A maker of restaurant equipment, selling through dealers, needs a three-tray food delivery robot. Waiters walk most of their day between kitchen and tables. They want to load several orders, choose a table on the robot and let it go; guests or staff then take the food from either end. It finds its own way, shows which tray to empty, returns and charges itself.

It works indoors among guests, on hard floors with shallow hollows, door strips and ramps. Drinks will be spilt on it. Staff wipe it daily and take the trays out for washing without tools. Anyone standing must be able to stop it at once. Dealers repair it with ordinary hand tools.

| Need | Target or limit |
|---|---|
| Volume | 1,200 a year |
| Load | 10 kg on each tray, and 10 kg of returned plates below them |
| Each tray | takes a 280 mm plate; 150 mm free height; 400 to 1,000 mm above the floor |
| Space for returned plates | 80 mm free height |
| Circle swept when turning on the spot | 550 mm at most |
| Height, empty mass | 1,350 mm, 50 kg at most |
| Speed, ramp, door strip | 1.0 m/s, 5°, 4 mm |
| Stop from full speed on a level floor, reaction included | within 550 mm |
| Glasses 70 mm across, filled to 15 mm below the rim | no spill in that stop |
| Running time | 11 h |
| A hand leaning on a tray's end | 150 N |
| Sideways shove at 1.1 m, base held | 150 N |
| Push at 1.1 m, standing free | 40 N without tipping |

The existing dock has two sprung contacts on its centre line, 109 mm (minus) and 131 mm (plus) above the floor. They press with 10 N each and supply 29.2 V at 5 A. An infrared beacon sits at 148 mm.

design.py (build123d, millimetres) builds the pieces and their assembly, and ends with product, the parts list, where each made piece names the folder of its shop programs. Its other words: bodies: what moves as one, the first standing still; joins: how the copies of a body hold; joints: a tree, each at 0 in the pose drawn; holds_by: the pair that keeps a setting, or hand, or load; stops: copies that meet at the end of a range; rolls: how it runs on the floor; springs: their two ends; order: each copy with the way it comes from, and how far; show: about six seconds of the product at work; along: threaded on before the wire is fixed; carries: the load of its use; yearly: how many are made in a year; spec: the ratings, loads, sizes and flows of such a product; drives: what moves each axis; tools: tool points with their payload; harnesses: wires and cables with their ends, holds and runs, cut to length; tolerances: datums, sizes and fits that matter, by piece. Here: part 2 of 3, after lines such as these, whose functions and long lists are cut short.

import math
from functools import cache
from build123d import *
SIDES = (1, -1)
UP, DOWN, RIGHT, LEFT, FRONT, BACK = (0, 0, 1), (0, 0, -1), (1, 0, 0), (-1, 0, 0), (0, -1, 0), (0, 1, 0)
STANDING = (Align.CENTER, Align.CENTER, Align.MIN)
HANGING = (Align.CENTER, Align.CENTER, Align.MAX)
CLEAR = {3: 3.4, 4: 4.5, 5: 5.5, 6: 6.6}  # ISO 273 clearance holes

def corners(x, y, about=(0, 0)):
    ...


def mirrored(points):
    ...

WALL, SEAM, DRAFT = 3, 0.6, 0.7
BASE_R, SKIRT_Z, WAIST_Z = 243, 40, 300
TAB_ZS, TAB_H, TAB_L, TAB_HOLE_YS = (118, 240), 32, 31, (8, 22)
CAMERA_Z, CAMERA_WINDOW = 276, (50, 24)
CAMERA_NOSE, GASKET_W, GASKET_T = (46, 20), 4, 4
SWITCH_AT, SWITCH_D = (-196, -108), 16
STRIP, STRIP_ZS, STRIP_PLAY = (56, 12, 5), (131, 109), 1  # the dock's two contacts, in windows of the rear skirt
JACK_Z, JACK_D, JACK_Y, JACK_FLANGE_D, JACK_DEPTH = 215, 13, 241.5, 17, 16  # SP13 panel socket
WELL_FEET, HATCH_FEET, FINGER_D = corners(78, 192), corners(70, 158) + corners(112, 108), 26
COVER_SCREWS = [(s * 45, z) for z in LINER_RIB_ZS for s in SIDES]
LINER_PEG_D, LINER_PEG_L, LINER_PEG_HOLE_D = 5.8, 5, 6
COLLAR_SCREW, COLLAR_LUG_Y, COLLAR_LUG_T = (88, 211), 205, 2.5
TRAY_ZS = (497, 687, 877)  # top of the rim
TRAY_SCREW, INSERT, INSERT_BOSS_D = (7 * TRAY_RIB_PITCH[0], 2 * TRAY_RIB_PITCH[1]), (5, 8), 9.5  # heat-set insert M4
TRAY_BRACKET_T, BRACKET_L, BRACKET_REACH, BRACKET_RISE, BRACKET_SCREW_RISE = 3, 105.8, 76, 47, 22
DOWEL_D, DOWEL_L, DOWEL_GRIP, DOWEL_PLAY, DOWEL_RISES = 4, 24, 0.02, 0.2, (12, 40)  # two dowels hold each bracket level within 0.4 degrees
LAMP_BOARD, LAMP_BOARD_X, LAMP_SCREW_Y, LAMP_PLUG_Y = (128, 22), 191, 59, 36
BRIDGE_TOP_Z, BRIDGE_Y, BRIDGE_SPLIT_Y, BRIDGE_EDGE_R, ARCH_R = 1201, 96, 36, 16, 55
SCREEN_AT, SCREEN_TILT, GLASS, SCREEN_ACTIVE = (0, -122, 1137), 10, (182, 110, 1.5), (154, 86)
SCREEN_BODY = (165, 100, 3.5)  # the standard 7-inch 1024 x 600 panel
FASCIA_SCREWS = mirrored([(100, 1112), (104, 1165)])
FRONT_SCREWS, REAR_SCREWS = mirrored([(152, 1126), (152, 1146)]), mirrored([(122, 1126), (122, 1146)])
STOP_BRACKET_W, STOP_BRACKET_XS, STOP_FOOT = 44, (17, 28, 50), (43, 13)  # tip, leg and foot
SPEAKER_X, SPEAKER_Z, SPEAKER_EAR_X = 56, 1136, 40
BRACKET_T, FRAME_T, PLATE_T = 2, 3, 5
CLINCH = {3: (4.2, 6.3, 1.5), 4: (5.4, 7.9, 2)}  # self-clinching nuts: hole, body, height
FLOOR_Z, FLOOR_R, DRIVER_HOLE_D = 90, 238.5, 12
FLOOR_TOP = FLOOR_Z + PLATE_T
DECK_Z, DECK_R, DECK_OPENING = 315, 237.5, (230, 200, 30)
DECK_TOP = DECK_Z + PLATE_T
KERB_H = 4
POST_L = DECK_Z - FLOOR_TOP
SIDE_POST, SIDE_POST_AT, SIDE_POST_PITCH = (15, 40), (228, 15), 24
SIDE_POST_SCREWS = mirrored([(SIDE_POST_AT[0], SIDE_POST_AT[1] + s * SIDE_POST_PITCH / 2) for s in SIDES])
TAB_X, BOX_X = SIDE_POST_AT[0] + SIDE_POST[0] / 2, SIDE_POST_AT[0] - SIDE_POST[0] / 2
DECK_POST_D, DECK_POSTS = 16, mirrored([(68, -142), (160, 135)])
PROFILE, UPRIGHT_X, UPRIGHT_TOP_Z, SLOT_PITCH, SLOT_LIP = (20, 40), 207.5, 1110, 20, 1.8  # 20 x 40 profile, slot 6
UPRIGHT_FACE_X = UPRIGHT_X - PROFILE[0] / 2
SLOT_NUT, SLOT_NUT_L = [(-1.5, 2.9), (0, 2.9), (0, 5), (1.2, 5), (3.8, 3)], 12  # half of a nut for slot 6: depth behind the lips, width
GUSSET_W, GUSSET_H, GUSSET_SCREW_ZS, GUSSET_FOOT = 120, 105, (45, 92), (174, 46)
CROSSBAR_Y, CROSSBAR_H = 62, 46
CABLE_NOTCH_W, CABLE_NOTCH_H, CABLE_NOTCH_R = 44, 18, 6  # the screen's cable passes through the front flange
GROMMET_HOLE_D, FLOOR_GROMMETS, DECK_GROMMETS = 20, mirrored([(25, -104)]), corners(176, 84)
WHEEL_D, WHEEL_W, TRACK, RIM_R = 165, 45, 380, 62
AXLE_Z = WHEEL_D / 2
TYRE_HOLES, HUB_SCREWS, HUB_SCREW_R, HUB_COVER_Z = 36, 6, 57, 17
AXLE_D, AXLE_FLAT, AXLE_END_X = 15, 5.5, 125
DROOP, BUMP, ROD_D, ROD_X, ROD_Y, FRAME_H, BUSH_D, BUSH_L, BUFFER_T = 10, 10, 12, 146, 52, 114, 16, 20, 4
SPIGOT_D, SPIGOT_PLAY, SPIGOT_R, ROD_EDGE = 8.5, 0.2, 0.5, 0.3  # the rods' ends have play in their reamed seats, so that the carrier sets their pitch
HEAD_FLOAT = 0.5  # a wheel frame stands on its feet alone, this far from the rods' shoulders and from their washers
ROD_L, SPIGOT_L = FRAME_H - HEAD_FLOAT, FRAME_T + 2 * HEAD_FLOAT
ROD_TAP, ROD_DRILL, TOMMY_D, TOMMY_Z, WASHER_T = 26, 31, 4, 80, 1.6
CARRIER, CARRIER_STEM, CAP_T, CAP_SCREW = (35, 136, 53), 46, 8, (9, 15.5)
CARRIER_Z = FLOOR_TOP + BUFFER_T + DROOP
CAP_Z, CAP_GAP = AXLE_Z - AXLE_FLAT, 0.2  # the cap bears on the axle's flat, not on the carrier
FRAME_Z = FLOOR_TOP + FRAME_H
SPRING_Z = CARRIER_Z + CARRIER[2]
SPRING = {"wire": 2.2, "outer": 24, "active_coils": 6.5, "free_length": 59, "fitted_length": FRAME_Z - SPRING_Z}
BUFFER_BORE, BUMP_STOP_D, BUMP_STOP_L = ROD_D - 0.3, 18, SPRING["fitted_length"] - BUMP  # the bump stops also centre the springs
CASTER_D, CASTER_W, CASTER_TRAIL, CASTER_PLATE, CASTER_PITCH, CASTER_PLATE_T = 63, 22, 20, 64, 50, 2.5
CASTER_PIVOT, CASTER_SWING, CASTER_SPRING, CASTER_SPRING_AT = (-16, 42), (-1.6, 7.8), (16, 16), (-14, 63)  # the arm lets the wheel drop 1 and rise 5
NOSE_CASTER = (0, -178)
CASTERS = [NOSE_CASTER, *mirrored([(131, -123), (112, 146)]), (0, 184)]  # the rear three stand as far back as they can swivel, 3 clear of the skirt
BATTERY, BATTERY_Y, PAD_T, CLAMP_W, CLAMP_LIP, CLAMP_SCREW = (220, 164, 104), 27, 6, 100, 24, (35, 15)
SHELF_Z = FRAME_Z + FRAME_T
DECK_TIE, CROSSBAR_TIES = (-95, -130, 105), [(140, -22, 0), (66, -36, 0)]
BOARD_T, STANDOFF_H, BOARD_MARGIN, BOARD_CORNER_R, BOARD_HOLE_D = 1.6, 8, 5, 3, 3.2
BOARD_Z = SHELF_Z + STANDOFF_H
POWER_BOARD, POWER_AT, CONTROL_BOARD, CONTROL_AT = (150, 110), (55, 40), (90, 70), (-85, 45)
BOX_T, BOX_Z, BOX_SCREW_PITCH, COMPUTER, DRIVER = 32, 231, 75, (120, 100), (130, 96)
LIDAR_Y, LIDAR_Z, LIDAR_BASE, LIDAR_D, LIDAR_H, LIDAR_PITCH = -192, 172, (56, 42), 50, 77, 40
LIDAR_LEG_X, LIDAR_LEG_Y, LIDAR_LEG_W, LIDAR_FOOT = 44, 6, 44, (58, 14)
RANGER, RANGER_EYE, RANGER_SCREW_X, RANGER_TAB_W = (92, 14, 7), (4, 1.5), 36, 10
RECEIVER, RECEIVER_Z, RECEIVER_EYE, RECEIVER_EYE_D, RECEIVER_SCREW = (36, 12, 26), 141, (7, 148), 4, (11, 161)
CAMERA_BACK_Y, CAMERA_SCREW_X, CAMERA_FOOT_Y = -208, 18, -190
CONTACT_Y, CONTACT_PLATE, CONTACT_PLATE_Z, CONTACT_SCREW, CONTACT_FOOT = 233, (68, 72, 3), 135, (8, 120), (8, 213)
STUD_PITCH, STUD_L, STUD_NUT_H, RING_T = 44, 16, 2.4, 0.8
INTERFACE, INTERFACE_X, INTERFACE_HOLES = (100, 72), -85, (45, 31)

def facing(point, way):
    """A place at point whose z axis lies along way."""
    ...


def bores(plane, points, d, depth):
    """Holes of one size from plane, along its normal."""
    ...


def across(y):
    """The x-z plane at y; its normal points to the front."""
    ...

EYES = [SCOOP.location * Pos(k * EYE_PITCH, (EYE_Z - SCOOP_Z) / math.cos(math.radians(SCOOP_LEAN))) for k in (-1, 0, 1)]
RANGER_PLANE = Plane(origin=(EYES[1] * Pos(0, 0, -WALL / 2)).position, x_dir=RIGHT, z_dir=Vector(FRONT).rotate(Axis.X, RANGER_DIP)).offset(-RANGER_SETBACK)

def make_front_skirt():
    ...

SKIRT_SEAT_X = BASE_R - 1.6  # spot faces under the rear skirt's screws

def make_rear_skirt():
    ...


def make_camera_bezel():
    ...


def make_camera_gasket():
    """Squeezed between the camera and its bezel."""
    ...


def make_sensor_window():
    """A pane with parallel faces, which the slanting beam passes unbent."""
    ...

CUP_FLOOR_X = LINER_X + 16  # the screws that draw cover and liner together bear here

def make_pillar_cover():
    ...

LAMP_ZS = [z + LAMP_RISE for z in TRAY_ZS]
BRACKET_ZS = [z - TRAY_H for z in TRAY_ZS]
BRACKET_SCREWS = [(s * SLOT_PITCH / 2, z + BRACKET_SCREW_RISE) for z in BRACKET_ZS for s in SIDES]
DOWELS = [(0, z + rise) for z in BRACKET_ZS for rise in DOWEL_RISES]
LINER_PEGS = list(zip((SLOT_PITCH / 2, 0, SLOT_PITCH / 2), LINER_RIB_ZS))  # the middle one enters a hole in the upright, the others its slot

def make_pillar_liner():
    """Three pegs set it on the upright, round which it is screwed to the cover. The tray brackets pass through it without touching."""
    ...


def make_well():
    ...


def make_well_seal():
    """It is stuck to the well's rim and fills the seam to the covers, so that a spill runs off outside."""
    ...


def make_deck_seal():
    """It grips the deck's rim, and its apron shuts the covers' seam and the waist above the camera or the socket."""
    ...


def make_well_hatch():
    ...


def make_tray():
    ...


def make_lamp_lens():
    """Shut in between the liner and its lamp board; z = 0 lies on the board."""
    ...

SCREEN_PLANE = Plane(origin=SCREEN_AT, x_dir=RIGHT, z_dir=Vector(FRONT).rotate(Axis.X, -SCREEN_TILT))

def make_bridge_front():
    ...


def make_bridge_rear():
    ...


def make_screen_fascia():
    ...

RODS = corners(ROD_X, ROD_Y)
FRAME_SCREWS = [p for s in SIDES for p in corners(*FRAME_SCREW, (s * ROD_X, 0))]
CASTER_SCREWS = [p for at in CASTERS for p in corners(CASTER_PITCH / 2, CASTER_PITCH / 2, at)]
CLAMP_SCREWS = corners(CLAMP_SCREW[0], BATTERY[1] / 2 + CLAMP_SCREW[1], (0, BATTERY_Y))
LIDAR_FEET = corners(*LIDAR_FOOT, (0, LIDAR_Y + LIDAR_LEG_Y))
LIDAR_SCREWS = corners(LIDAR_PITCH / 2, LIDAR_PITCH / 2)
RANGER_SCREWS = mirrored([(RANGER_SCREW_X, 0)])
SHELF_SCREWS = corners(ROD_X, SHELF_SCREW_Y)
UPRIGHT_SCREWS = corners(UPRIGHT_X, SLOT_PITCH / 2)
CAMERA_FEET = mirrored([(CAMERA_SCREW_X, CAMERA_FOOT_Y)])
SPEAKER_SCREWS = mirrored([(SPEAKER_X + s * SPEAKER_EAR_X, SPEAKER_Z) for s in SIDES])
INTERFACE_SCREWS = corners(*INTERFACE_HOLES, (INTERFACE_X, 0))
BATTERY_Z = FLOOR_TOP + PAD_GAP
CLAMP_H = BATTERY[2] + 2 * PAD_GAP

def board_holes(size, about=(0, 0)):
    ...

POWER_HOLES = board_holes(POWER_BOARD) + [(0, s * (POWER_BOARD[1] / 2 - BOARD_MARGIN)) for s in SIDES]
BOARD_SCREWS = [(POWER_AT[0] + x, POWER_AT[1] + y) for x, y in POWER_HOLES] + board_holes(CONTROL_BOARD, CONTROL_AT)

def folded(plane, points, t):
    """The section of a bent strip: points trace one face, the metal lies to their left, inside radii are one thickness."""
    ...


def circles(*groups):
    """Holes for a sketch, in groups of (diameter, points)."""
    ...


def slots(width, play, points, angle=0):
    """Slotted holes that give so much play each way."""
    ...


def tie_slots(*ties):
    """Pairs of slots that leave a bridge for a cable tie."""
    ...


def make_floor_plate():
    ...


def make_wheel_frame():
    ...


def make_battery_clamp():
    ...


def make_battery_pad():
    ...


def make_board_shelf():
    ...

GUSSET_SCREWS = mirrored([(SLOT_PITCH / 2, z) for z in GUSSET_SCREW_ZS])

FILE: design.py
def make_crossbar():
    front_x, rear_x, web_y = FRONT_SCREWS[0][0] + 12, REAR_SCREWS[0][0] + 12, CROSSBAR_Y - 3 * BRACKET_T
    end_x, end_y = UPRIGHT_X + PROFILE[0] / 2 - 1, PROFILE[1] / 2
    half = [(front_x, -CROSSBAR_Y), (front_x, -web_y), (UPRIGHT_FACE_X - 12, -end_y), (end_x, -end_y), (end_x, end_y), (UPRIGHT_FACE_X - 12, end_y), (rear_x, web_y), (rear_x, CROSSBAR_Y)]
    flange = Plane.XZ.shift_origin((0, 0, -UPRIGHT_TOP_Z))
    with BuildPart() as bar:
        extrude(folded(Plane.YZ, [(-CROSSBAR_Y, CROSSBAR_H), (-CROSSBAR_Y, 0), (CROSSBAR_Y, 0), (CROSSBAR_Y, CROSSBAR_H)], BRACKET_T), end_x, both=True)
        with BuildSketch():
            Polygon(*half, *[(-x, y) for x, y in half[::-1]], align=None)
            add(circles((CLEAR[5], UPRIGHT_SCREWS), (CLEAR[4], corners(*STOP_FOOT)), (4.2, INTERFACE_SCREWS)), mode=Mode.SUBTRACT)
            add(tie_slots(*CROSSBAR_TIES), mode=Mode.SUBTRACT)
        extrude(amount=CROSSBAR_H, mode=Mode.INTERSECT)
        extrude(flange * circles((CLEAR[4], FRONT_SCREWS)), CROSSBAR_Y, mode=Mode.SUBTRACT)
        with BuildSketch(Plane.XZ):
            with Locations((SCREEN_PORT[0], CROSSBAR_H)):
                RectangleRounded(CABLE_NOTCH_W, 2 * CABLE_NOTCH_H, CABLE_NOTCH_R)
        extrude(amount=CROSSBAR_Y, mode=Mode.SUBTRACT)
        extrude(flange * circles((CLINCH[4][0], REAR_SCREWS), (CLINCH[3][0], SPEAKER_SCREWS)), -CROSSBAR_Y, mode=Mode.SUBTRACT)
    return bar.part


def make_stop_bracket():
    """Two of them stand on the crossbar, and prop the roof under the stop button's bezel."""
    tip, leg, foot = STOP_BRACKET_XS
    roof = BRIDGE_TOP_Z - WALL - (BRIDGE_SPLIT_Y + STOP_BRACKET_W / 2) * math.tan(math.radians(DRAFT))
    height = round(roof - UPRIGHT_TOP_Z - BRACKET_T - FRAME_T, 1)
    with BuildPart() as bracket:
        extrude(folded(Plane.XZ, [(tip, height), (leg, height), (leg, 0), (foot, 0)], FRAME_T), STOP_BRACKET_W / 2, both=True)
        extrude(circles((4, [(STOP_FOOT[0], s * STOP_FOOT[1]) for s in SIDES])), FRAME_T, mode=Mode.SUBTRACT)
    return bracket.part


def make_tray_bracket():
    """Its leg lies on the upright, behind the liner, on two dowels; z = 0 carries the tray."""
    half = [(BRACKET_L / 2, -TRAY_BRACKET_T), (BRACKET_L / 2, 14), (SLOT_PITCH / 2, BRACKET_RISE)]
    with BuildPart() as bracket:
        extrude(folded(Plane.XZ, [(-BRACKET_REACH, -TRAY_BRACKET_T), (0, -TRAY_BRACKET_T), (0, BRACKET_RISE)], TRAY_BRACKET_T), BRACKET_L / 2, both=True)
        with BuildSketch(Plane.YZ):
            Polygon(*half, *[(-y, z) for y, z in half[::-1]], align=None)
            add(circles((CLEAR[5], mirrored([(SLOT_PITCH / 2, BRACKET_SCREW_RISE)])), (DOWEL_D + DOWEL_PLAY, [(0, DOWEL_RISES[0])])), mode=Mode.SUBTRACT)
            add(slots(DOWEL_D + DOWEL_PLAY, 0.5, [(0, DOWEL_RISES[1])], 90), mode=Mode.SUBTRACT)
        extrude(amount=-BRACKET_REACH, mode=Mode.INTERSECT)
        fillet(bracket.edges().filter_by(Axis.Z).group_by(Axis.X)[0] + bracket.edges().filter_by(Axis.X).group_by(Axis.Z)[-1], 6)
        extrude(circles((CLEAR[5], [(TRAY_SCREW[0] - UPRIGHT_FACE_X, s * TRAY_SCREW[1]) for s in SIDES])), -TRAY_BRACKET_T, mode=Mode.SUBTRACT)
    return bracket.part


def make_lidar_bracket():
    """Two tabs beside the lidar lean forward, and aim the range sensor at the floor."""
    height, front = LIDAR_Z - FLOOR_TOP - BRACKET_T, LIDAR_LEG_Y - LIDAR_LEG_W / 2
    half = [(LIDAR_LEG_X, height), (LIDAR_LEG_X, 0), (LIDAR_FOOT[0] + 8, 0)]
    seat = Plane(Pos(0, -LIDAR_Y, -FLOOR_TOP) * RANGER_PLANE.location)
    tip, knee = seat.origin + seat.y_dir * RANGER[1] / 2, seat.origin - seat.y_dir * (seat.origin.Z - height) / seat.y_dir.Z
    with BuildPart() as bracket:
        extrude(folded(across(LIDAR_LEG_Y), [(-x, z) for x, z in half[::-1]] + half, BRACKET_T), LIDAR_LEG_W / 2, both=True)
        with BuildSketch(Plane.XY.offset(height)):
            RectangleRounded(LIDAR_BASE[0] - 2, LIDAR_BASE[0], 4)
        extrude(amount=BRACKET_T)
        for x, _ in RANGER_SCREWS:
            extrude(folded(Plane.YZ.offset(x), [(tip.Y, tip.Z), (knee.Y, height), (front, height)], BRACKET_T), RANGER_TAB_W / 2, both=True)
        extrude(circles((CLEAR[4], corners(*LIDAR_FOOT, (0, LIDAR_LEG_Y))), (CLEAR[3], LIDAR_SCREWS)), LIDAR_Z, mode=Mode.SUBTRACT)
        add(bores(seat, RANGER_SCREWS, CLEAR[3], -BRACKET_T), mode=Mode.SUBTRACT)
    return bracket.part


def make_camera_bracket():
    drop, reach = CAMERA_Z - DECK_Z, CAMERA_FOOT_Y - CAMERA_BACK_Y
    with BuildPart() as bracket:
        extrude(folded(Plane.YZ, [(reach + 9, 0), (0, 0), (0, drop - 9)], BRACKET_T), CAMERA_SCREW_X + 9, both=True)
        extrude(slots(CLEAR[4], 1.5, mirrored([(CAMERA_SCREW_X, reach)])), -BRACKET_T, mode=Mode.SUBTRACT)
        extrude(Plane.XZ * slots(CLEAR[3], 1.5, mirrored([(CAMERA_SCREW_X, drop)]), 90), -BRACKET_T, mode=Mode.SUBTRACT)
    return bracket.part


def make_contact_bracket():
    rise, reach = CONTACT_SCREW[1] - FLOOR_TOP, CONTACT_FOOT[1] - CONTACT_Y
    with BuildPart() as bracket:
        extrude(folded(Plane.YZ, [(reach - 8, 0), (0, 0), (0, rise + 15)], BRACKET_T), CONTACT_FOOT[0] + 8, both=True)
        extrude(circles((CLEAR[4], mirrored([(CONTACT_FOOT[0], reach)]))), BRACKET_T, mode=Mode.SUBTRACT)
        extrude(Plane.XZ * circles((CLINCH[4][0], mirrored([(CONTACT_SCREW[0], rise)]))), BRACKET_T, mode=Mode.SUBTRACT)
    return bracket.part


STUDS = [(s * STUD_PITCH / 2, z) for z in STRIP_ZS for s in SIDES]


def make_contact_carrier():
    with BuildPart() as carrier:
        with BuildSketch():
            RectangleRounded(*CONTACT_PLATE[:2], 4)
            with Locations((0, -CONTACT_PLATE_Z)):
                add(circles((CLEAR[4], mirrored([CONTACT_SCREW, RECEIVER_EYE])), (CLEAR[3], STUDS + mirrored([RECEIVER_SCREW]))), mode=Mode.SUBTRACT)
        extrude(amount=CONTACT_PLATE[2])
    return carrier.part


def make_charging_strip():
    with BuildPart() as strip:
        with BuildSketch():
            Rectangle(*STRIP[:2])
            add(circles((3, mirrored([(STUD_PITCH / 2, 0)]))), mode=Mode.SUBTRACT)  # flush-head studs M3
        extrude(amount=STRIP[2])
    return strip.part


# ---------------------------------------------------------------- sawn, turned and milled pieces

END_TAP, END_DRILL, CHAMFER = 14, 19, 0.5  # tapped ends of posts and uprights
BOX_SCREW_ZS = [BOX_Z + s * BOX_SCREW_PITCH / 2 for s in SIDES]
CAP_TAP, CAP_DRILL = 11, 15
PITCH = {3: 0.5, 4: 0.7, 5: 0.8, 6: 1}  # ISO metric coarse


def tapped(point, way, d, thread, depth):
    """A blind tapped hole with its drill point."""
    core = (d - PITCH[d]) / 2
    with BuildPart() as hole:
        with BuildSketch(Plane.XZ):
            Polygon((0, 0), (d / 2, 0), (d / 2, thread), (core, thread), (core, depth - 0.6 * core), (0, depth), align=None)
        revolve(axis=Axis.Z)
    return facing(point, way) * hole.part


def make_guide_rod():
    with BuildPart() as rod:
        Cylinder(ROD_D / 2, ROD_L, align=STANDING)
        with Locations((0, 0, ROD_L / 2)):
            Cylinder((SPIGOT_D - SPIGOT_PLAY) / 2, ROD_L + 2 * SPIGOT_L)
        fillet(rod.edges().filter_by(GeomType.CIRCLE).group_by(SortBy.RADIUS)[0].sort_by(Axis.Z)[1:3], SPIGOT_R)
        rims = rod.edges().filter_by(GeomType.CIRCLE).sort_by(Axis.Z)
        chamfer([rims[0], rims[-1], *rims.group_by(SortBy.RADIUS)[-1]], ROD_EDGE)
        add(tapped((0, 0, -SPIGOT_L), UP, 6, ROD_TAP, ROD_DRILL), mode=Mode.SUBTRACT)
        add(tapped((0, 0, ROD_L + SPIGOT_L), DOWN, 6, ROD_TAP, ROD_DRILL), mode=Mode.SUBTRACT)
        add(bores(across(ROD_D / 2), [(0, TOMMY_Z)], TOMMY_D, ROD_D), mode=Mode.SUBTRACT)  # above the bushes' way: a pin holds it against its first screw
    return rod.part


def make_deck_post():
    with BuildPart() as post:
        Cylinder(DECK_POST_D / 2, POST_L, align=STANDING)
        chamfer(post.edges().filter_by(GeomType.CIRCLE), CHAMFER)
        add(tapped((0, 0, 0), UP, 6, END_TAP, END_DRILL), mode=Mode.SUBTRACT)
        add(tapped((0, 0, POST_L), DOWN, 6, END_TAP, END_DRILL), mode=Mode.SUBTRACT)
    return post.part


SIDE_POST_TAPS = [(y - SIDE_POST_AT[1], z - FLOOR_TOP) for y in TAB_HOLE_YS for z in TAB_ZS]
SIDE_POST_HOLES = [(0, z - FLOOR_TOP) for z in BOX_SCREW_ZS]


def make_side_post():
    with BuildPart() as post:
        Box(*SIDE_POST, POST_L, align=STANDING)
        for s in SIDES:
            add(tapped((0, s * SIDE_POST_PITCH / 2, 0), UP, 5, CAP_TAP, CAP_DRILL), mode=Mode.SUBTRACT)
            add(tapped((0, s * SIDE_POST_PITCH / 2, POST_L), DOWN, 5, CAP_TAP, CAP_DRILL), mode=Mode.SUBTRACT)
        extrude(Plane.YZ * circles((3, SIDE_POST_TAPS), (CLEAR[4], SIDE_POST_HOLES)), SIDE_POST[0], both=True, mode=Mode.SUBTRACT)
    return post.part


UPRIGHT_L = UPRIGHT_TOP_Z - DECK_TOP
PROFILE_CORES = [(0, s * SLOT_PITCH / 2) for s in SIDES]


def profile_section():
    half = [(3.1, 0), (3.1, -SLOT_LIP), (5.5, -SLOT_LIP), (5.5, -3.2), (2.7, -6.1)]
    with BuildSketch() as slot:
        with Locations((0, PROFILE[0] / 2)):
            Polygon(*half[::-1], *[(-x, y) for x, y in half], align=None)
    with BuildSketch() as section:
        RectangleRounded(*PROFILE, 1.5)
        for core, end in zip(PROFILE_CORES, (0, 180)):
            with Locations(*[Location(core, angle) for angle in (90, 270, end)]):
                add(slot.sketch, mode=Mode.SUBTRACT)
        add(circles((5 - PITCH[5], PROFILE_CORES)), mode=Mode.SUBTRACT)
        void = [(2.7, -6.1), (6, -2.7), (8.2, -2.7), (8.2, 2.7), (6, 2.7), (2.7, 6.1)]
        Polygon(*void, *[(-x, -y) for x, y in void], align=None, mode=Mode.SUBTRACT)
    return section.sketch


def make_upright():
    with BuildPart() as upright:
        extrude(profile_section(), UPRIGHT_L)
        add(bores(Plane.XY, PROFILE_CORES, 5, END_TAP + 2), mode=Mode.SUBTRACT)
        add(bores(Plane.XY.offset(UPRIGHT_L), PROFILE_CORES, 5, -END_TAP - 2), mode=Mode.SUBTRACT)
        seats = circles((DOWEL_D - DOWEL_GRIP, DOWELS), (LINER_PEG_HOLE_D, [LINER_PEGS[1]]))
        extrude(Plane.YZ.shift_origin((0, 0, -DECK_TOP)) * seats, PROFILE[0], both=True, mode=Mode.SUBTRACT)
    return upright.part


def make_wheel_carrier():
    """z = 0 is the wheel's axle."""
    foot, shoulder = CAP_Z + CAP_GAP - AXLE_Z, CARRIER_Z - AXLE_Z
    with BuildPart() as carrier:
        with Locations((0, 0, shoulder)):
            Box(*CARRIER, align=STANDING)
        with Locations((0, ROD_Y), (0, -ROD_Y)):
            Cylinder(BUSH_D / 2, SPRING_Z, align=STANDING, mode=Mode.SUBTRACT)  # H7
        chamfer(carrier.edges().filter_by(GeomType.CIRCLE), CHAMFER)
        with Locations((0, 0, foot)):
            Box(CARRIER[0], CARRIER_STEM, shoulder - foot, align=STANDING)
        with BuildSketch(Plane.YZ):
            with Locations((0, -AXLE_D / 2)):
                SlotCenterToCenter(AXLE_D, AXLE_D, rotation=90)
        extrude(amount=CARRIER[0], both=True, mode=Mode.SUBTRACT)
        for x, y in corners(*CAP_SCREW):
            add(tapped((x, y, foot), UP, 5, CAP_TAP, CAP_DRILL), mode=Mode.SUBTRACT)
    return carrier.part


def make_axle_cap():
    with BuildPart() as cap:
        with BuildSketch():
            Rectangle(CARRIER[0], CARRIER_STEM)
            add(circles((CLEAR[5], corners(*CAP_SCREW))), mode=Mode.SUBTRACT)
        extrude(amount=CAP_T)
    return cap.part


def sleeve(bore, outside, length):
    with BuildPart() as tube:
        Cylinder(outside / 2, length, align=STANDING)
        Cylinder(bore / 2, length, align=STANDING, mode=Mode.SUBTRACT)
    return tube.part


def make_spring():
    return sleeve(SPRING["outer"] - 2 * SPRING["wire"], SPRING["outer"], SPRING["fitted_length"])


# ---------------------------------------------------------------- circuit boards

def bare_board(size, holes):
    with BuildPart() as board:
        with BuildSketch():
            RectangleRounded(*size, BOARD_CORNER_R)
            add(circles((BOARD_HOLE_D, holes)), mode=Mode.SUBTRACT)
        extrude(amount=BOARD_T)
    return board.part


def make_power_board():
    return bare_board(POWER_BOARD, POWER_HOLES)


def make_control_board():
    return bare_board(CONTROL_BOARD, board_holes(CONTROL_BOARD))


def make_lamp_board():
    return bare_board(LAMP_BOARD, mirrored([(LAMP_SCREW_Y, 0)]))


# ---------------------------------------------------------------- bought hub motor: z runs outward along the axle

HUB_FACE = WHEEL_W / 2 - 1.5
HUB_BEARING, HUB_BEARING_ZS = (15, 32, 9), (-19, 9)  # 6002-2RS
AXLE_END, SENSOR_LEAD_Y, PHASE_LEAD_Y = AXLE_END_X - TRACK / 2, 2.8, -1.4
DRUM_R, MAGNET_T, MAGNET_L, MAGNET_Z, BACK_IRON_T, BACK_IRON_NOTCH = 53, 3, 20, -9, 4, (6, 5)


def turned(outline):
    with BuildPart() as part:
        with BuildSketch(Plane.XZ):
            Polygon(*outline, align=None)
        revolve(axis=Axis.Z)
    return part.part


def make_motor_stator():
    """Hollow axle with its flat, spider and 27 laminated teeth."""
    with BuildPart() as stator:
        add(turned([(4.2, AXLE_END), (AXLE_D / 2 - CHAMFER, AXLE_END), (AXLE_D / 2, AXLE_END + CHAMFER), (AXLE_D / 2, -10), (9.5, -10), (9.5, -1), (30, -1), (30, -9),
                    (35, -9), (35, 11), (30, 11), (30, 2), (9.5, 2), (9.5, 9), (AXLE_D / 2, 9), (AXLE_D / 2, 17.5), (0, 17.5), (0, -2), (4.2, -2)]))
        add(bores(Plane.XZ, [(0, -5)], 6, -10), mode=Mode.SUBTRACT)
        with Locations((0, 0, 1)):
            with PolarLocations(41, 27):
                Box(14, 3.6, 20)
            with PolarLocations(48.4, 27):
                Box(1.8, 9, 20)
        with Locations((0, -AXLE_FLAT, AXLE_END)):
            Box(AXLE_D, 4, 40, align=(Align.CENTER, Align.MAX, Align.MIN), mode=Mode.SUBTRACT)
    return stator.part


def make_motor_encoder():
    """The ring board of Hall sensors and encoder, with its lead as far as the axle's end."""
    with BuildPart() as encoder:
        with Locations((0, 0, -5.8)):
            add(sleeve(19, 56, BOARD_T))
        with BuildLine() as way:
            FilletPolyline((0, SENSOR_LEAD_Y, AXLE_END), (0, SENSOR_LEAD_Y, -5), (0, 14, -5), radius=4)
        sweep(Pos(0, SENSOR_LEAD_Y, AXLE_END) * circles((2.6, [(0, 0)])), way.line)
    return encoder.part


def make_motor_winding():
    with BuildPart() as winding:
        add(turned([(35.2, -11), (37, -13), (45, -13), (47, -11), (47, 13), (45, 15), (37, 15), (35.2, 13)]))
        with Locations((0, 0, 1)):
            with PolarLocations(41, 27):
                Box(14, 3.6, 20, mode=Mode.SUBTRACT)
    return winding.part


def make_motor_back_iron():
    """The steel ring behind the magnets, cast into the drum and notched round its screws."""
    with BuildPart() as ring:
        with Locations((0, 0, MAGNET_Z)):
            add(sleeve(2 * DRUM_R, 2 * (DRUM_R + BACK_IRON_T), MAGNET_L))
        with BuildSketch(Plane.XY.offset(MAGNET_Z + MAGNET_L)):
            with PolarLocations(HUB_SCREW_R, HUB_SCREWS):
                Circle(BACK_IRON_NOTCH[0] / 2)
        extrude(amount=-BACK_IRON_NOTCH[1], mode=Mode.SUBTRACT)
    return ring.part


def make_motor_rotor():
    with BuildPart() as rotor:
        add(turned([(13, -HUB_FACE), (RIM_R, -HUB_FACE), (RIM_R, HUB_COVER_Z), (DRUM_R, HUB_COVER_Z), (DRUM_R, -17), (20, -17), (20, -10), (16, -10), (16, -19), (13, -19)]))
        add(make_motor_back_iron(), mode=Mode.SUBTRACT)
        with Locations((0, 0, HUB_COVER_Z)):
            with PolarLocations(HUB_SCREW_R, HUB_SCREWS):
                Hole(2, 10)
    return rotor.part


def make_motor_cover():
    with BuildPart() as cover:
        add(turned([(0, 19), (13, 19), (13, 18), (16, 18), (16, 9), (20, 9), (20, HUB_COVER_Z), (RIM_R, HUB_COVER_Z), (RIM_R, 20), (51, 20), (49, 22.5),
                    (36, 22.5), (33, 20), (26, 20), (24, 22.5), (17, 22.5), (16, 23.5), (0, 23.5)]))
        with PolarLocations(HUB_SCREW_R, HUB_SCREWS):
            Hole(CLEAR[4] / 2)
    return cover.part


def make_tyre():
    with BuildPart() as tyre:
        with BuildSketch(Plane.XZ) as section:
            with Locations((RIM_R, 0)):
                Rectangle(AXLE_Z - RIM_R, WHEEL_W, align=(Align.MIN, Align.CENTER))
            fillet(section.vertices().group_by(Axis.X)[-1], 8)
            with Locations(*[(AXLE_Z, z) for z in (-9, 0, 9)]):
                Rectangle(3, 2, mode=Mode.SUBTRACT)
        revolve(axis=Axis.Z)
        with PolarLocations(RIM_R + 8, TYRE_HOLES):
            Hole(3.6)
        for s in SIDES:  # small cells between the large ones
            with PolarLocations(RIM_R + 8 + s * 3.5, TYRE_HOLES, 180 / TYRE_HOLES):
                Hole(1.2)
    return tyre.part


# ---------------------------------------------------------------- bought casters: z = 0 is the floor

CASTER_PLATE_Z = FLOOR_Z - CASTER_PLATE_T
CASTER_AXLE, CASTER_ARM_X, CASTER_ARM_T = (CASTER_TRAIL, CASTER_D / 2), CASTER_W / 2 + 1.1, 2


def make_caster_plate():
    with BuildPart() as plate:
        with BuildSketch(Plane.XY.offset(CASTER_PLATE_Z)):
            RectangleRounded(CASTER_PLATE, CASTER_PLATE, 6)
            add(circles((CLEAR[5], corners(CASTER_PITCH / 2, CASTER_PITCH / 2))), mode=Mode.SUBTRACT)
        extrude(amount=CASTER_PLATE_T)
        with Locations((0, 0, CASTER_PLATE_Z)):  # upper race and king pin
            add(turned([(0, 0), (0, -13), (9, -13), (9, -10.1), (5, -10.1), (5, -4), (19, -4), (21, 0)]))
    return plate.part


def make_caster_fork():
    """The axle's ends move in windows of its cheeks, which end the arm's swing both ways."""
    crown, axle, inside = CASTER_PLATE_Z - 4.05, Vector(CASTER_AXLE), CASTER_ARM_X + CASTER_ARM_T + 0.2
    dropped, lifted = (axle.rotate(Axis((*CASTER_PIVOT, 0), UP), angle) for angle in CASTER_SWING)
    seat = CASTER_SPRING_AT[0] - CASTER_SPRING[1]
    with BuildPart() as fork:
        with BuildSketch(Plane.YZ):
            Polygon((seat - 2.5, crown - 4), (seat - 2.5, 50), (CASTER_PIVOT[0] - 6, 34), (axle.X - 3, axle.Y - 7), (axle.X + 10, axle.Y + 4), (15, crown - 4), align=None)
            with Locations((dropped + lifted) / 2):
                Circle(10.5)
                Circle(4 + (lifted - dropped).length / 2, mode=Mode.SUBTRACT)
        extrude(amount=inside + 2.5, both=True)
        with BuildSketch(Plane.YZ):
            with Locations(CASTER_PIVOT):
                RegularPolygon(5.8, 6)
        extrude(amount=inside + 5.5, both=True)
        with Locations((0, seat, 0)):
            Box(2 * inside, 100, crown, align=(Align.CENTER, Align.MIN, Align.MIN), mode=Mode.SUBTRACT)
        with Locations((0, *CASTER_PIVOT)):
            Cylinder(3, 2 * inside, rotation=(0, 90, 0))
        with Locations((0, 0, crown - 6)):
            add(sleeve(10.1, 43, 6))
    return fork.part


def make_caster_arm():
    """A bell crank: as the wheel rises, its web squeezes the spring against the fork."""
    web, top = CASTER_SPRING_AT[0], CASTER_SPRING_AT[1] + CASTER_SPRING[0] / 2
    with BuildPart() as arm:
        with BuildSketch(Plane.YZ):
            Polygon((web, top), (web, CASTER_PIVOT[1] - 6), (CASTER_AXLE[0] - 2, CASTER_AXLE[1] - 7), (CASTER_AXLE[0] + 5, CASTER_AXLE[1] + 5), (web + 5, top), align=None)
            add(circles((16, [CASTER_AXLE]), (14, [CASTER_PIVOT])))
            add(circles((6.1, [CASTER_PIVOT])), mode=Mode.SUBTRACT)
        extrude(amount=CASTER_ARM_X + CASTER_ARM_T, both=True)
        Box(2 * CASTER_ARM_X, 100, top, align=STANDING, mode=Mode.SUBTRACT)
        with Locations((0, web + CASTER_ARM_T / 2, top)):
            Box(2 * CASTER_ARM_X, CASTER_ARM_T, CASTER_SPRING[0], align=HANGING)
        with Locations((0, *CASTER_AXLE)):
            Cylinder(4, 2 * CASTER_ARM_X + 16, rotation=(0, 90, 0))
    return arm.part


def make_caster_wheel():
    with BuildPart() as wheel:
        Cylinder(CASTER_D / 2, CASTER_W)
        fillet(wheel.edges().filter_by(GeomType.CIRCLE), 5)
        with Locations((0, 0, CASTER_W / 2 - 3), (0, 0, -CASTER_W / 2)):
            add(sleeve(20, 46, 3), mode=Mode.SUBTRACT)
        Cylinder(8, CASTER_W + 2)
        Hole(4.04)
    return wheel.part


# ---------------------------------------------------------------- bought electrics

# Sockets on the inboard faces of driver and computer: y and z from the box's middle, plug, mouth
DRIVER_PORTS = {"left phases": (-50, 12, "MR30", (12, 6)), "left encoder": (-50, 28, "JST GH 8", (12, 5)),
                "right phases": (-24, 12, "MR30", (12, 6)), "right encoder": (-24, 28, "JST GH 8", (12, 5)),
                "bus": (8, 36, "JST XH 3", (10, 6)), "stop": (8, 14, "JST PH 3", (8, 5)), "supply": (36, 30, "XT60", (16, 8))}
COMPUTER_PORTS = {"lidar": (-44, 8, "USB-A", (13, 6)), "camera": (-44, 32, "USB-A", (13, 6)), "supply": (-12, 36, "JST VH 2", (8, 9)),
                  "serial": (14, 32, "JST PH 3", (8, 5)), "network": (44, 26, "RJ45", (12, 8))}
BATTERY_PORT, GAUGE_PORT = (82, BATTERY[1] / 2, 70), (-82, BATTERY[1] / 2, 70)


def make_battery():
    with BuildPart() as battery:
        Box(*BATTERY, align=STANDING)
        fillet(battery.edges(), 3)
        with Locations(BATTERY_PORT):
            Box(16, 16, 8, mode=Mode.SUBTRACT)
        with Locations(GAUGE_PORT):
            Box(10, 12, 6, mode=Mode.SUBTRACT)
    return battery.part


def cased_unit(size, ports, inward, corner):
    """A finned case that hangs on a side post by two M4 holes, 75 apart; x = 0 is its back."""
    with BuildPart() as case:
        with BuildSketch(Plane.YZ):
            RectangleRounded(*size, corner)
        extrude(amount=inward * BOX_T)
        with BuildSketch(Plane.YZ):
            with GridLocations(size[0] * 0.62, 6, 2, 13):
                Rectangle(size[0] / 4, 3)
        extrude(amount=inward * 4, mode=Mode.SUBTRACT)
        add(bores(Plane.YZ, [(0, s * BOX_SCREW_PITCH / 2) for s in SIDES], 4, inward * 8), mode=Mode.SUBTRACT)
        for y, z, _, mouth in ports.values():
            with Locations((inward * BOX_T, y, z)):
                Box(16, *mouth, mode=Mode.SUBTRACT)
    return case.part


def make_lidar():
    side, height = LIDAR_BASE
    with BuildPart() as lidar:
        with BuildSketch():
            RectangleRounded(side, side, 6)
        extrude(amount=height)
        Cylinder(LIDAR_D / 2, LIDAR_H, align=STANDING)
        fillet(lidar.edges().sort_by(Axis.Z)[-1], 3)
        add(bores(Plane.XY, LIDAR_SCREWS, 3, 7), mode=Mode.SUBTRACT)
        with Locations((-side / 2, 0, height / 2)):
            Box(13, 9, 3.5, mode=Mode.SUBTRACT)
    return lidar.part


RANGER_TAP, CAMERA = 5.5, (64, 26, 28)


def make_range_sensor():
    """z = 0 is its back, and it looks along z."""
    with BuildPart() as sensor:
        Box(*RANGER, align=STANDING)
        add(bores(Plane.XY.offset(RANGER[2]), [(eye.position.X, 0) for eye in EYES], *RANGER_EYE))
        add(bores(Plane.XY, RANGER_SCREWS, 3, RANGER_TAP), mode=Mode.SUBTRACT)
        with Locations((-RANGER[0] / 2, 0, RANGER[2] / 2)):
            Box(9, 12, 4.6, mode=Mode.SUBTRACT)
    return sensor.part


RECEIVER_TAPS = mirrored([(RECEIVER_SCREW[0], RECEIVER_SCREW[1] - RECEIVER_Z)])


def make_dock_receiver():
    """It looks backward through the skirt, above the charging strips."""
    with BuildPart() as receiver:
        Box(*RECEIVER, align=(Align.CENTER, Align.MAX, Align.MIN))
        add(bores(across(0), mirrored([(RECEIVER_EYE[0], RECEIVER_EYE[1] - RECEIVER_Z)]), RECEIVER_EYE_D, -CONTACT_PLATE[2] - STRIP[2]))
        add(bores(across(0), RECEIVER_TAPS, 3, 7), mode=Mode.SUBTRACT)
        with Locations((0, -RECEIVER[1], RECEIVER_TAPS[0][1])):
            Box(10, 9, 4.6, mode=Mode.SUBTRACT)
    return receiver.part


def make_depth_camera():
    nose = BASE_R + CAMERA_BACK_Y - 0.6
    with BuildPart() as camera:
        Box(*CAMERA, align=(Align.CENTER, Align.MAX, Align.CENTER))
        fillet(camera.edges().filter_by(Axis.Y), 4)
        with BuildSketch(Plane.XZ):
            SlotOverall(*CAMERA_NOSE)
        extrude(amount=nose)
        extrude(across(-nose) * circles((11, mirrored([(12.5, 0)])), (4, [(0, 2)])), -1, mode=Mode.SUBTRACT)
        extrude(across(-nose) * circles((5, mirrored([(12.5, 0)]))), -2, mode=Mode.SUBTRACT)
        add(bores(Plane.XZ, mirrored([(CAMERA_SCREW_X, 0)]), 3, 7), mode=Mode.SUBTRACT)
        with Locations((-CAMERA[0] / 2, -8, 0)):
            Box(13, 3.5, 9, mode=Mode.SUBTRACT)
    return camera.part


def make_touch_glass():
    """The cover glass's black border, bonded into the fascia."""
    with BuildPart() as glass:
        with BuildSketch():
            RectangleRounded(*GLASS[:2], 4)
            Rectangle(*SCREEN_ACTIVE, mode=Mode.SUBTRACT)
        extrude(amount=GLASS[2])
    return glass.part

SCREEN_PORT = (-45, 12, -SCREEN_BODY[2] - 7)


def make_display():
    with BuildPart() as display:
        Box(*SCREEN_ACTIVE, GLASS[2], align=STANDING)
        Box(*SCREEN_BODY, align=HANGING)
        with Locations(SCREEN_PORT):
            Box(44, 30, 7, align=STANDING)
            Box(9, 3.5, 13, mode=Mode.SUBTRACT)
    return display.part


# Sockets of the interface computer: x, y, size of the housing
INTERFACE_PORTS = {"network": (-39.5, 14, (21, 16, 14)), "screen": (22, -22, (9, 3.5, 9)), "supply": (43, -12, (6, 8, 7)), "sound": (28, 26, (10, 5, 6))}


def make_interface_computer():
    with BuildPart() as board:
        add(bare_board(INTERFACE, corners(*INTERFACE_HOLES)))
        for x, y, size in INTERFACE_PORTS.values():
            with Locations((x, y, BOARD_T)):
                Box(*size, align=STANDING)
        with Locations((-5, 0, BOARD_T)):
            Box(34, 34, 4, align=STANDING)
            with GridLocations(4, 0, 9, 1):
                Box(1.5, 34, 12, align=STANDING)
    return board.part


SPEAKER = (68, 30, 20)


def make_speaker():
    with BuildPart() as speaker:
        with BuildSketch():
            SlotCenterToCenter(2 * SPEAKER_EAR_X, 10)
            add(circles((CLEAR[3], mirrored([(SPEAKER_EAR_X, 0)]))), mode=Mode.SUBTRACT)
        extrude(amount=2)
        with BuildSketch():
            RectangleRounded(*SPEAKER[:2], 4)
        extrude(amount=SPEAKER[2])
        with BuildSketch(Plane.XY.offset(SPEAKER[2])):
            SlotOverall(56, 24)
        extrude(amount=-3, taper=50, mode=Mode.SUBTRACT)
    return speaker.part


STOP_PLACE = Pos(0, BRIDGE_SPLIT_Y, BRIDGE_TOP_Z) * Rot(DRAFT, 0, 0) * Pos(0, -BRIDGE_SPLIT_Y)
STOP_DEPTH, STOP_STROKE, SWITCH_DEPTH = 38, 2.5, 17


def make_stop_body():
    return turned([(0, -STOP_DEPTH), (9.5, -STOP_DEPTH), (9.5, -16), (11, -16), (11, 0), (29, 0), (28, 2), (24, 3.5), (23.2, 3.5), (23.2, 1), (6.05, 1), (6.05, -8), (8, -8),
                   (8, -10 - STOP_STROKE), (0, -10 - STOP_STROKE)])


def make_stop_cap():
    return turned([(0, -10), (7.9, -10), (7.9, -8), (6, -8), (6, 1 + STOP_STROKE), (23, 1 + STOP_STROKE), (23, 7), (21, 9), (0, 10)])


def make_power_switch():
    return turned([(0, -SWITCH_DEPTH), (6, -SWITCH_DEPTH), (6, -12), (SWITCH_D / 2, -12), (SWITCH_D / 2, 0), (9.5, 0), (8.5, 1.8), (6.3, 1.8), (6.3, 1), (6, 1), (6, 2), (0, 2)])


def make_charge_socket():
    flange = JACK_FLANGE_D / 2
    with BuildPart() as socket:
        add(turned([(0, -JACK_DEPTH), (5.5, -JACK_DEPTH), (5.5, -9), (JACK_D / 2, -9), (JACK_D / 2, 0), (flange, 0), (flange, 1.5), (5.5, 1.5), (5.5, -7), (4.5, -7), (4.5, 0), (0, 0)]))
        with PolarLocations(2.4, 3):
            Hole(0.8, 7)
    return socket.part


# ---------------------------------------------------------------- standard parts

def grommet(panel):
    r = GROMMET_HOLE_D / 2
    return turned([(r - 2, -2), (r - 0.5, -2), (r + 1, -0.5), (r + 1, 0), (r, 0), (r, panel), (r + 2.5, panel), (r + 2.5, panel + 2), (r - 2, panel + 2)])


def make_edge_strip():
    """A kerb round the deck's opening, on which the well's closed floor lies."""
    width, length, radius = DECK_OPENING
    with BuildPart() as strip:
        for lap, z, height in ((1, -1.5, 1.5), (0, 0, PLATE_T), (4, PLATE_T, KERB_H)):
            with BuildSketch(Plane.XY.offset(z)):
                RectangleRounded(width + 2 * lap, length + 2 * lap, radius + lap)
                RectangleRounded(width - 6, length - 6, radius - 3, mode=Mode.SUBTRACT)
            extrude(amount=height)
    return strip.part


def clinch_nut(d):
    hole, body, height = CLINCH[d]
    return turned([(d / 2, -0.9), (hole / 2, -0.9), (hole / 2, 0), (body / 2, 0), (body / 2, height), (d / 2, height)])


@cache
def screw(kind, d, length):
    """ISO 4762 cap, ISO 7380 button and ISO 10642 countersunk screws, and pan-head tapping screws."""
    r = d / 2
    cap = {3: 2.75, 4: 3.5, 5: 4.25, 6: 5}.get(d, d)
    head = {"ISO4762": [(r, 0), (cap, 0), (cap, 0.9 * d), (0.9 * cap, d), (0, d)],
            "ISO7380": [(r, 0), (0.95 * d, 0), (0.95 * d, 0.08 * d), (0.8 * d, 0.3 * d), (0.42 * d, 0.55 * d), (0, 0.55 * d)],
            "ISO10642": [(r, -0.62 * d), (1.12 * d, 0), (0, 0)],
            "TAPPING": [(r, 0), (0.95 * d, 0), (0.95 * d, 0.48 * d), (0.63 * d, 0.83 * d), (0, 0.83 * d)]}[kind]
    tip = [(0.1 * d, -length), (r, 0.8 * d - length)] if kind == "TAPPING" else [(0.38 * d, -length), (r, 0.12 * d - length)]
    with BuildPart() as part:
        add(turned([(0, -length), *tip, *head]))
        with BuildSketch(Plane.XY.offset(head[-1][1])):
            if kind == "TAPPING":
                Rectangle(d, d / 5)
                Rectangle(d / 5, d)
            else:
                RegularPolygon((0.4 if kind == "ISO4762" else 0.31) * d, 6, major_radius=False)
        extrude(amount=-0.35 * d, mode=Mode.SUBTRACT)
    return part.part


def nut(d, flats, height):
    with BuildPart() as part:
        with BuildSketch():
            RegularPolygon(flats / 2, 6, major_radius=False)
            Circle(d / 2, mode=Mode.SUBTRACT)
        extrude(amount=height)
    return part.part


def make_slot_nut():
    """Its neck stands between the slot's lips, so that an M5 x 8 has 4.7 of steel thread; the spring ball is left out."""
    with BuildPart() as part:
        with BuildSketch():
            Polygon(*[(x, -y) for x, y in SLOT_NUT], *SLOT_NUT[::-1], align=None)
        extrude(amount=SLOT_NUT_L / 2, both=True)
        extrude(Plane.YZ * circles((5, [(0, 0)])), SLOT_NUT[-1][0], both=True, mode=Mode.SUBTRACT)
    return part.part


def make_dowel():
    with BuildPart() as dowel:
        Cylinder(DOWEL_D / 2, DOWEL_L, align=STANDING)
        chamfer(dowel.edges().filter_by(GeomType.CIRCLE), CHAMFER)
    return dowel.part


TRAY_SCREW_L = 10


def make_tray_screw():
    """DIN 653 knurled thumb screw M4."""
    return turned([(0, -TRAY_SCREW_L), (1.5, -TRAY_SCREW_L), (2, 0.5 - TRAY_SCREW_L), (2, 0), (8, 0), (8, 3), (7.5, 3.5), (0, 3.5)])


def make_tray_insert():
    return turned([(2, -INSERT[1]), (INSERT[0] / 2, -INSERT[1]), (INSERT[0] / 2, 0), (2, 0)])


def pin(d, length):
    return turned([(0, 0), (d / 2, 0), (d / 2, length), (0, length)])


# ---------------------------------------------------------------- what it carries

def make_plate():
    with BuildPart() as plate:
        with BuildSketch(Plane.XZ):
            with BuildLine():
                Polyline((50, 4), (0, 4), (0, 0), (52, 0))
                RadiusArc((52, 0), (90, 24), -55)
                Line((90, 24), (87, 25))
                RadiusArc((87, 25), (50, 4), 52)
            make_face()
        revolve(axis=Axis.Z)
    return plate.part


def make_cup():
    return turned([(0, 0), (26, 0), (37, 110), (39, 110), (39, 114), (3, 114), (3, 154), (0, 154)])


# ---------------------------------------------------------------- where the copies stand

HALF_TURNS = [Rot(0, 0, 0), Rot(0, 0, 180)]  # the robot's left side (+x), then its right
HUBS = [turn * Plane.YZ.location * Pos(0, AXLE_Z, TRACK / 2) for turn in HALF_TURNS]
CASTER_PLACES = [Pos(*at) * Rot(0, 0, 180 * (at == NOSE_CASTER)) for at in CASTERS]
CASTER_AXLES = [place * Pos(0, *CASTER_AXLE) * Rot(0, 90, 0) for place in CASTER_PLACES]
CLAMP_PLACES = [Pos(0, BATTERY_Y, FLOOR_TOP) * turn * Pos(0, BATTERY[1] / 2) for turn in HALF_TURNS]
LAMP_PLACES = [turn * Plane(origin=(LAMP_BOARD_X, 0, z), x_dir=FRONT, z_dir=LEFT).location for turn in HALF_TURNS for z in LAMP_ZS]
SCREEN_PLACE = SCREEN_PLANE.offset(-1).location
STRIP_Y, RING_Y, RING_STUDS = CONTACT_Y + CONTACT_PLATE[2], CONTACT_Y - STUD_NUT_H, {"plus": 1, "minus": 4}
INTERFACE_Z = UPRIGHT_TOP_Z + STANDOFF_H
GUSSET_POINTS = [(y, DECK_TOP + z) for y, z in GUSSET_SCREWS]
SLOT_NUT_ZS = sorted({z for _, z in GUSSET_POINTS + BRACKET_SCREWS})


def level(points, z, way):
    return [facing((x, y, z), way) for x, y in points]


def rearward(x, y, z):
    return Plane(origin=(x, y, z), x_dir=LEFT, z_dir=BACK).location


def from_rear(points, y):
    return [rearward(x, y, z) for x, z in points]


def from_front(points, y):
    return [facing((x, y, z), FRONT) for x, z in points]


def from_inside(points, x):
    return [turn * Plane(origin=(x, y, z), x_dir=FRONT, z_dir=LEFT).location for y, z in points for turn in HALF_TURNS]


def from_outside(points, x):
    return [facing((s * x, y, z), (s, 0, 0)) for s in SIDES for y, z in points]


# Name: standard, size, length, places. Every machine screw has a patch of thread locker
SCREWS = {
    "Caster screw": ("ISO4762", 5, 8, level(CASTER_SCREWS, CASTER_PLATE_Z, DOWN)),
    "Rod foot screw": ("ISO4762", 6, 16, level(RODS, FLOOR_Z - WASHER_T, DOWN)),  # 6 Nm
    "Rod head screw": ("ISO4762", 6, 25, level(RODS, SHELF_Z + HEAD_FLOAT + WASHER_T, UP)),  # 3 Nm
    "Cap screw": ("ISO4762", 5, 16, [turn * p for turn in HALF_TURNS for p in level(corners(*CAP_SCREW, (ROD_X, 0)), CAP_Z - CAP_T, DOWN)]),
    "Hub screw": ("ISO7380", 4, 10, [hub * p * Pos(0, 0, HUB_COVER_Z + 3) for hub in HUBS for p in PolarLocations(HUB_SCREW_R, HUB_SCREWS)]),
    "Frame screw": ("ISO4762", 5, 8, level(FRAME_SCREWS, FLOOR_TOP + FRAME_T, UP)),
    "Clamp screw": ("ISO4762", 5, 8, level(CLAMP_SCREWS, FLOOR_TOP + BRACKET_T, UP)),
    "Shelf screw": ("ISO7380", 3, 6, level(SHELF_SCREWS, SHELF_Z + BRACKET_T, UP)),
    "Board screw": ("ISO7380", 3, 6, level(BOARD_SCREWS, BOARD_Z + BOARD_T, UP)),
    "Lidar screw": ("ISO7380", 3, 6, [Pos(0, LIDAR_Y) * p for p in level(LIDAR_SCREWS, LIDAR_Z - BRACKET_T, DOWN)]),
    "Range sensor screw": ("ISO7380", 3, 6, [RANGER_PLANE.location * p for p in level(RANGER_SCREWS, -BRACKET_T, DOWN)]),
    "Lidar foot screw": ("ISO7380", 4, 6, level(LIDAR_FEET, FLOOR_TOP + BRACKET_T, UP)),
    "Contact foot screw": ("ISO7380", 4, 6, level(mirrored([CONTACT_FOOT]), FLOOR_TOP + BRACKET_T, UP)),
    "Contact screw": ("ISO7380", 4, 8, from_rear(mirrored([CONTACT_SCREW]), STRIP_Y)),
    "Receiver screw": ("ISO7380", 3, 8, from_rear(mirrored([RECEIVER_SCREW]), STRIP_Y)),
    "Post foot screw": ("ISO4762", 6, 16, level(DECK_POSTS, FLOOR_Z, DOWN)),
    "Post head screw": ("ISO7380", 6, 16, level(DECK_POSTS, DECK_TOP, UP)),
    "Side foot screw": ("ISO4762", 5, 12, level(SIDE_POST_SCREWS, FLOOR_Z, DOWN)),
    "Side head screw": ("ISO4762", 5, 12, level(SIDE_POST_SCREWS, DECK_TOP, UP)),
    "Case screw": ("ISO7380", 4, 20, from_outside([(SIDE_POST_AT[1], z) for z in BOX_SCREW_ZS], TAB_X)),
    "Camera screw": ("ISO7380", 3, 6, from_rear(mirrored([(CAMERA_SCREW_X, CAMERA_Z)]), CAMERA_BACK_Y + BRACKET_T)),
    "Camera foot screw": ("ISO7380", 4, 6, level(CAMERA_FEET, DECK_Z - BRACKET_T, DOWN)),
    "Upright screw": ("ISO4762", 5, 16, level(UPRIGHT_SCREWS, DECK_Z, DOWN)),
    "Gusset foot screw": ("ISO4762", 5, 8, level(corners(*GUSSET_FOOT), DECK_TOP + FRAME_T, UP)),
    "Gusset screw": ("ISO4762", 5, 8, from_inside(GUSSET_POINTS, UPRIGHT_FACE_X - FRAME_T)),
    "Well screw": ("TAPPING", 3.9, 16, level(WELL_FEET, DECK_Z, DOWN)),
    "Lamp screw": ("TAPPING", 2.9, 9.5, [lamp * p for lamp in LAMP_PLACES for p in level(mirrored([(LAMP_SCREW_Y, 0)]), -BOARD_T, DOWN)]),
    "Bracket screw": ("ISO4762", 5, 8, from_inside(BRACKET_SCREWS, UPRIGHT_FACE_X - TRAY_BRACKET_T)),  # 4 Nm
    "Stop bracket screw": ("ISO7380", 4, 6, level(corners(*STOP_FOOT), UPRIGHT_TOP_Z, DOWN)),
    "Crossbar screw": ("ISO4762", 5, 16, level(UPRIGHT_SCREWS, UPRIGHT_TOP_Z + BRACKET_T, UP)),
    "Interface screw": ("ISO7380", 3, 6, level(INTERFACE_SCREWS, INTERFACE_Z + BOARD_T, UP)),
    "Speaker screw": ("ISO7380", 3, 6, from_rear(SPEAKER_SCREWS, CROSSBAR_Y + 2)),
    "Fascia screw": ("TAPPING", 3.9, 13, from_rear(FASCIA_SCREWS, WALL - BRIDGE_Y)),
    "Bridge front screw": ("TAPPING", 3.9, 13, from_rear(FRONT_SCREWS, BRACKET_T - CROSSBAR_Y)),
    "Bridge rear screw": ("ISO7380", 4, 8, from_rear(REAR_SCREWS, CROSSBAR_Y + WALL)),
    "Cover screw": ("TAPPING", 3.9, 13, from_inside(COVER_SCREWS, CUP_FLOOR_X)),
    "Collar screw": ("ISO7380", 4, 8, level(corners(*COLLAR_SCREW), DECK_Z - COLLAR_LUG_T, DOWN)),
    "Tab screw": ("ISO10642", 3, 10, from_outside([(TAB_HOLE_YS[0], z) for z in TAB_ZS], BASE_R - WALL - 0.5)),
    "Skirt screw": ("ISO7380", 3, 12, from_outside([(TAB_HOLE_YS[1], z) for z in TAB_ZS], SKIRT_SEAT_X)),
}


def screws(name):
    kind, d, length, places = SCREWS[name]
    return [place * screw(kind, d, length) for place in places]


def placed(piece, places, shift=Location()):
    return [place * shift * piece for place in places]


def spots(points, z):
    return [Pos(x, y, z) for x, y in points]


if __name__ == "__main__":
    assembly = Compound(children=[
        Pos(0, 0, FLOOR_Z) * make_floor_plate(),  # Floor plate-1
        Location() * make_front_skirt(),  # Front skirt-1
        Location() * make_rear_skirt(),  # Rear skirt-1
        *placed(make_pillar_cover(), HALF_TURNS),  # Pillar cover
        *placed(make_pillar_liner(), HALF_TURNS),  # Pillar liner
        Location() * make_well(),  # Well-1
        *placed(make_well_seal(), HALF_TURNS),  # Well seal
        *placed(make_deck_seal(), HALF_TURNS),  # Deck seal
        Location() * make_well_hatch(),  # Well hatch-1
        Location() * make_bridge_front(),  # Bridge front-1
        Location() * make_bridge_rear(),  # Bridge rear-1
        Location() * make_screen_fascia(),  # Screen fascia-1
        *placed(make_tray(), [Pos(0, 0, z) for z in TRAY_ZS]),  # Tray
        *placed(make_tray_insert(), [p for z in BRACKET_ZS for p in level(corners(*TRAY_SCREW), z, DOWN)]),  # Tray insert
        *placed(make_tray_bracket(), [turn * Pos(UPRIGHT_FACE_X, 0, z) for z in BRACKET_ZS for turn in HALF_TURNS]),  # Tray bracket
        *placed(make_lamp_lens(), LAMP_PLACES),  # Lamp lens
        *placed(make_lamp_board(), LAMP_PLACES, Pos(0, 0, -BOARD_T)),  # Lamp board
        across(WALL + 1.6 - BASE_R).location * Pos(0, CAMERA_Z) * make_camera_bezel(),  # Camera bezel-1
        *placed(make_sensor_window(), EYES, Pos(0, 0, -WALL)),  # Sensor window
        *placed(make_wheel_frame(), HALF_TURNS, Pos(ROD_X, 0, FLOOR_TOP)),  # Wheel frame
        *placed(make_guide_rod(), spots(RODS, FLOOR_TOP)),  # Guide rod
        *placed(sleeve(6.4, 12, WASHER_T), level(RODS, FLOOR_Z, DOWN) + level(RODS, SHELF_Z + HEAD_FLOAT, UP)),  # Rod washer
        *placed(make_wheel_carrier(), HALF_TURNS, Pos(ROD_X, 0, AXLE_Z)),  # Wheel carrier
        *placed(make_axle_cap(), HALF_TURNS, Pos(ROD_X, 0, CAP_Z - CAP_T)),  # Axle cap
        *placed(sleeve(ROD_D + 0.06, BUSH_D + 0.04, BUSH_L), [Pos(x, y, z) for x, y in RODS for z in (CARRIER_Z, SPRING_Z - BUSH_L)]),  # Bush
        *placed(make_spring(), spots(RODS, SPRING_Z)),  # Spring
        *placed(sleeve(BUFFER_BORE, SPRING["outer"], BUFFER_T), spots(RODS, FLOOR_TOP)),  # Droop stop
        *placed(sleeve(BUFFER_BORE, BUMP_STOP_D, BUMP_STOP_L), spots(RODS, FRAME_Z - BUMP_STOP_L)),  # Bump stop
        *placed(make_motor_stator(), HUBS),  # Motor stator
        *placed(make_motor_winding(), HUBS),  # Motor winding
        *placed(make_motor_encoder(), HUBS),  # Motor encoder
        *placed(make_motor_rotor(), HUBS),  # Motor rotor
        *placed(make_motor_back_iron(), HUBS),  # Motor back iron
        *placed(sleeve(2 * (DRUM_R - MAGNET_T), 2 * DRUM_R, MAGNET_L), HUBS, Pos(0, 0, MAGNET_Z)),  # Motor magnets
        *placed(sleeve(HUB_BEARING[0] + 0.04, *HUB_BEARING[1:]), [hub * Pos(0, 0, z) for hub in HUBS for z in HUB_BEARING_ZS]),  # Motor bearing
        *placed(make_motor_cover(), HUBS),  # Motor cover
        *placed(make_tyre(), HUBS),  # Tyre
        *placed(make_caster_plate(), CASTER_PLACES),  # Caster plate
        *placed(make_caster_fork(), CASTER_PLACES),  # Caster fork
        *placed(make_caster_arm(), CASTER_PLACES),  # Caster arm
        *placed(pin(*CASTER_SPRING), CASTER_PLACES, facing((0, *CASTER_SPRING_AT), FRONT)),  # Caster spring
        *placed(make_caster_wheel(), CASTER_AXLES),  # Caster wheel
        Pos(0, BATTERY_Y, BATTERY_Z) * make_battery(),  # Battery-1
        *placed(make_battery_clamp(), CLAMP_PLACES),  # Battery clamp
        *placed(make_battery_pad(), [place * Pos(0, -CLAMP_LIP / 2 - 1, z) for z in (0, CLAMP_H - PAD_T) for place in CLAMP_PLACES]),  # Battery pad
        Pos(0, 0, SHELF_Z) * make_board_shelf(),  # Board shelf-1
        *placed(sleeve(3, 4.2, STANDOFF_H), spots(BOARD_SCREWS, SHELF_Z) + spots(INTERFACE_SCREWS, UPRIGHT_TOP_Z)),  # Standoff
        Pos(*POWER_AT, BOARD_Z) * make_power_board(),  # Power board-1
        Pos(*CONTROL_AT, BOARD_Z) * make_control_board(),  # Control board-1
        *placed(make_side_post(), spots(mirrored([SIDE_POST_AT]), FLOOR_TOP)),  # Side post
        *placed(make_deck_post(), spots(DECK_POSTS, FLOOR_TOP)),  # Deck post
        Pos(BOX_X, SIDE_POST_AT[1], BOX_Z) * cased_unit(DRIVER, DRIVER_PORTS, -1, 3),  # Motor driver-1
        Pos(-BOX_X, SIDE_POST_AT[1], BOX_Z) * cased_unit(COMPUTER, COMPUTER_PORTS, 1, 12),  # Navigation computer-1
        Pos(0, LIDAR_Y, FLOOR_TOP) * make_lidar_bracket(),  # Lidar bracket-1
        Pos(0, LIDAR_Y, LIDAR_Z) * make_lidar(),  # Lidar-1
        RANGER_PLANE.location * make_range_sensor(),  # Range sensor-1
        Pos(0, CONTACT_Y, RECEIVER_Z) * make_dock_receiver(),  # Dock receiver-1
        Pos(0, CAMERA_BACK_Y, DECK_Z) * make_camera_bracket(),  # Camera bracket-1
        Pos(0, CAMERA_BACK_Y, CAMERA_Z) * make_depth_camera(),  # Depth camera-1
        across(CAMERA_BACK_Y - CAMERA[1]).location * Pos(0, CAMERA_Z) * make_camera_gasket(),  # Camera gasket-1
        Pos(0, CONTACT_Y, FLOOR_TOP) * make_contact_bracket(),  # Contact bracket-1
        rearward(0, CONTACT_Y, CONTACT_PLATE_Z) * make_contact_carrier(),  # Contact carrier-1
        *placed(make_charging_strip(), from_rear([(0, z) for z in STRIP_ZS], STRIP_Y)),  # Charging strip
        *placed(pin(3, STUD_L), [facing((x, STRIP_Y + STRIP[2], z), FRONT) for x, z in STUDS]),  # Stud
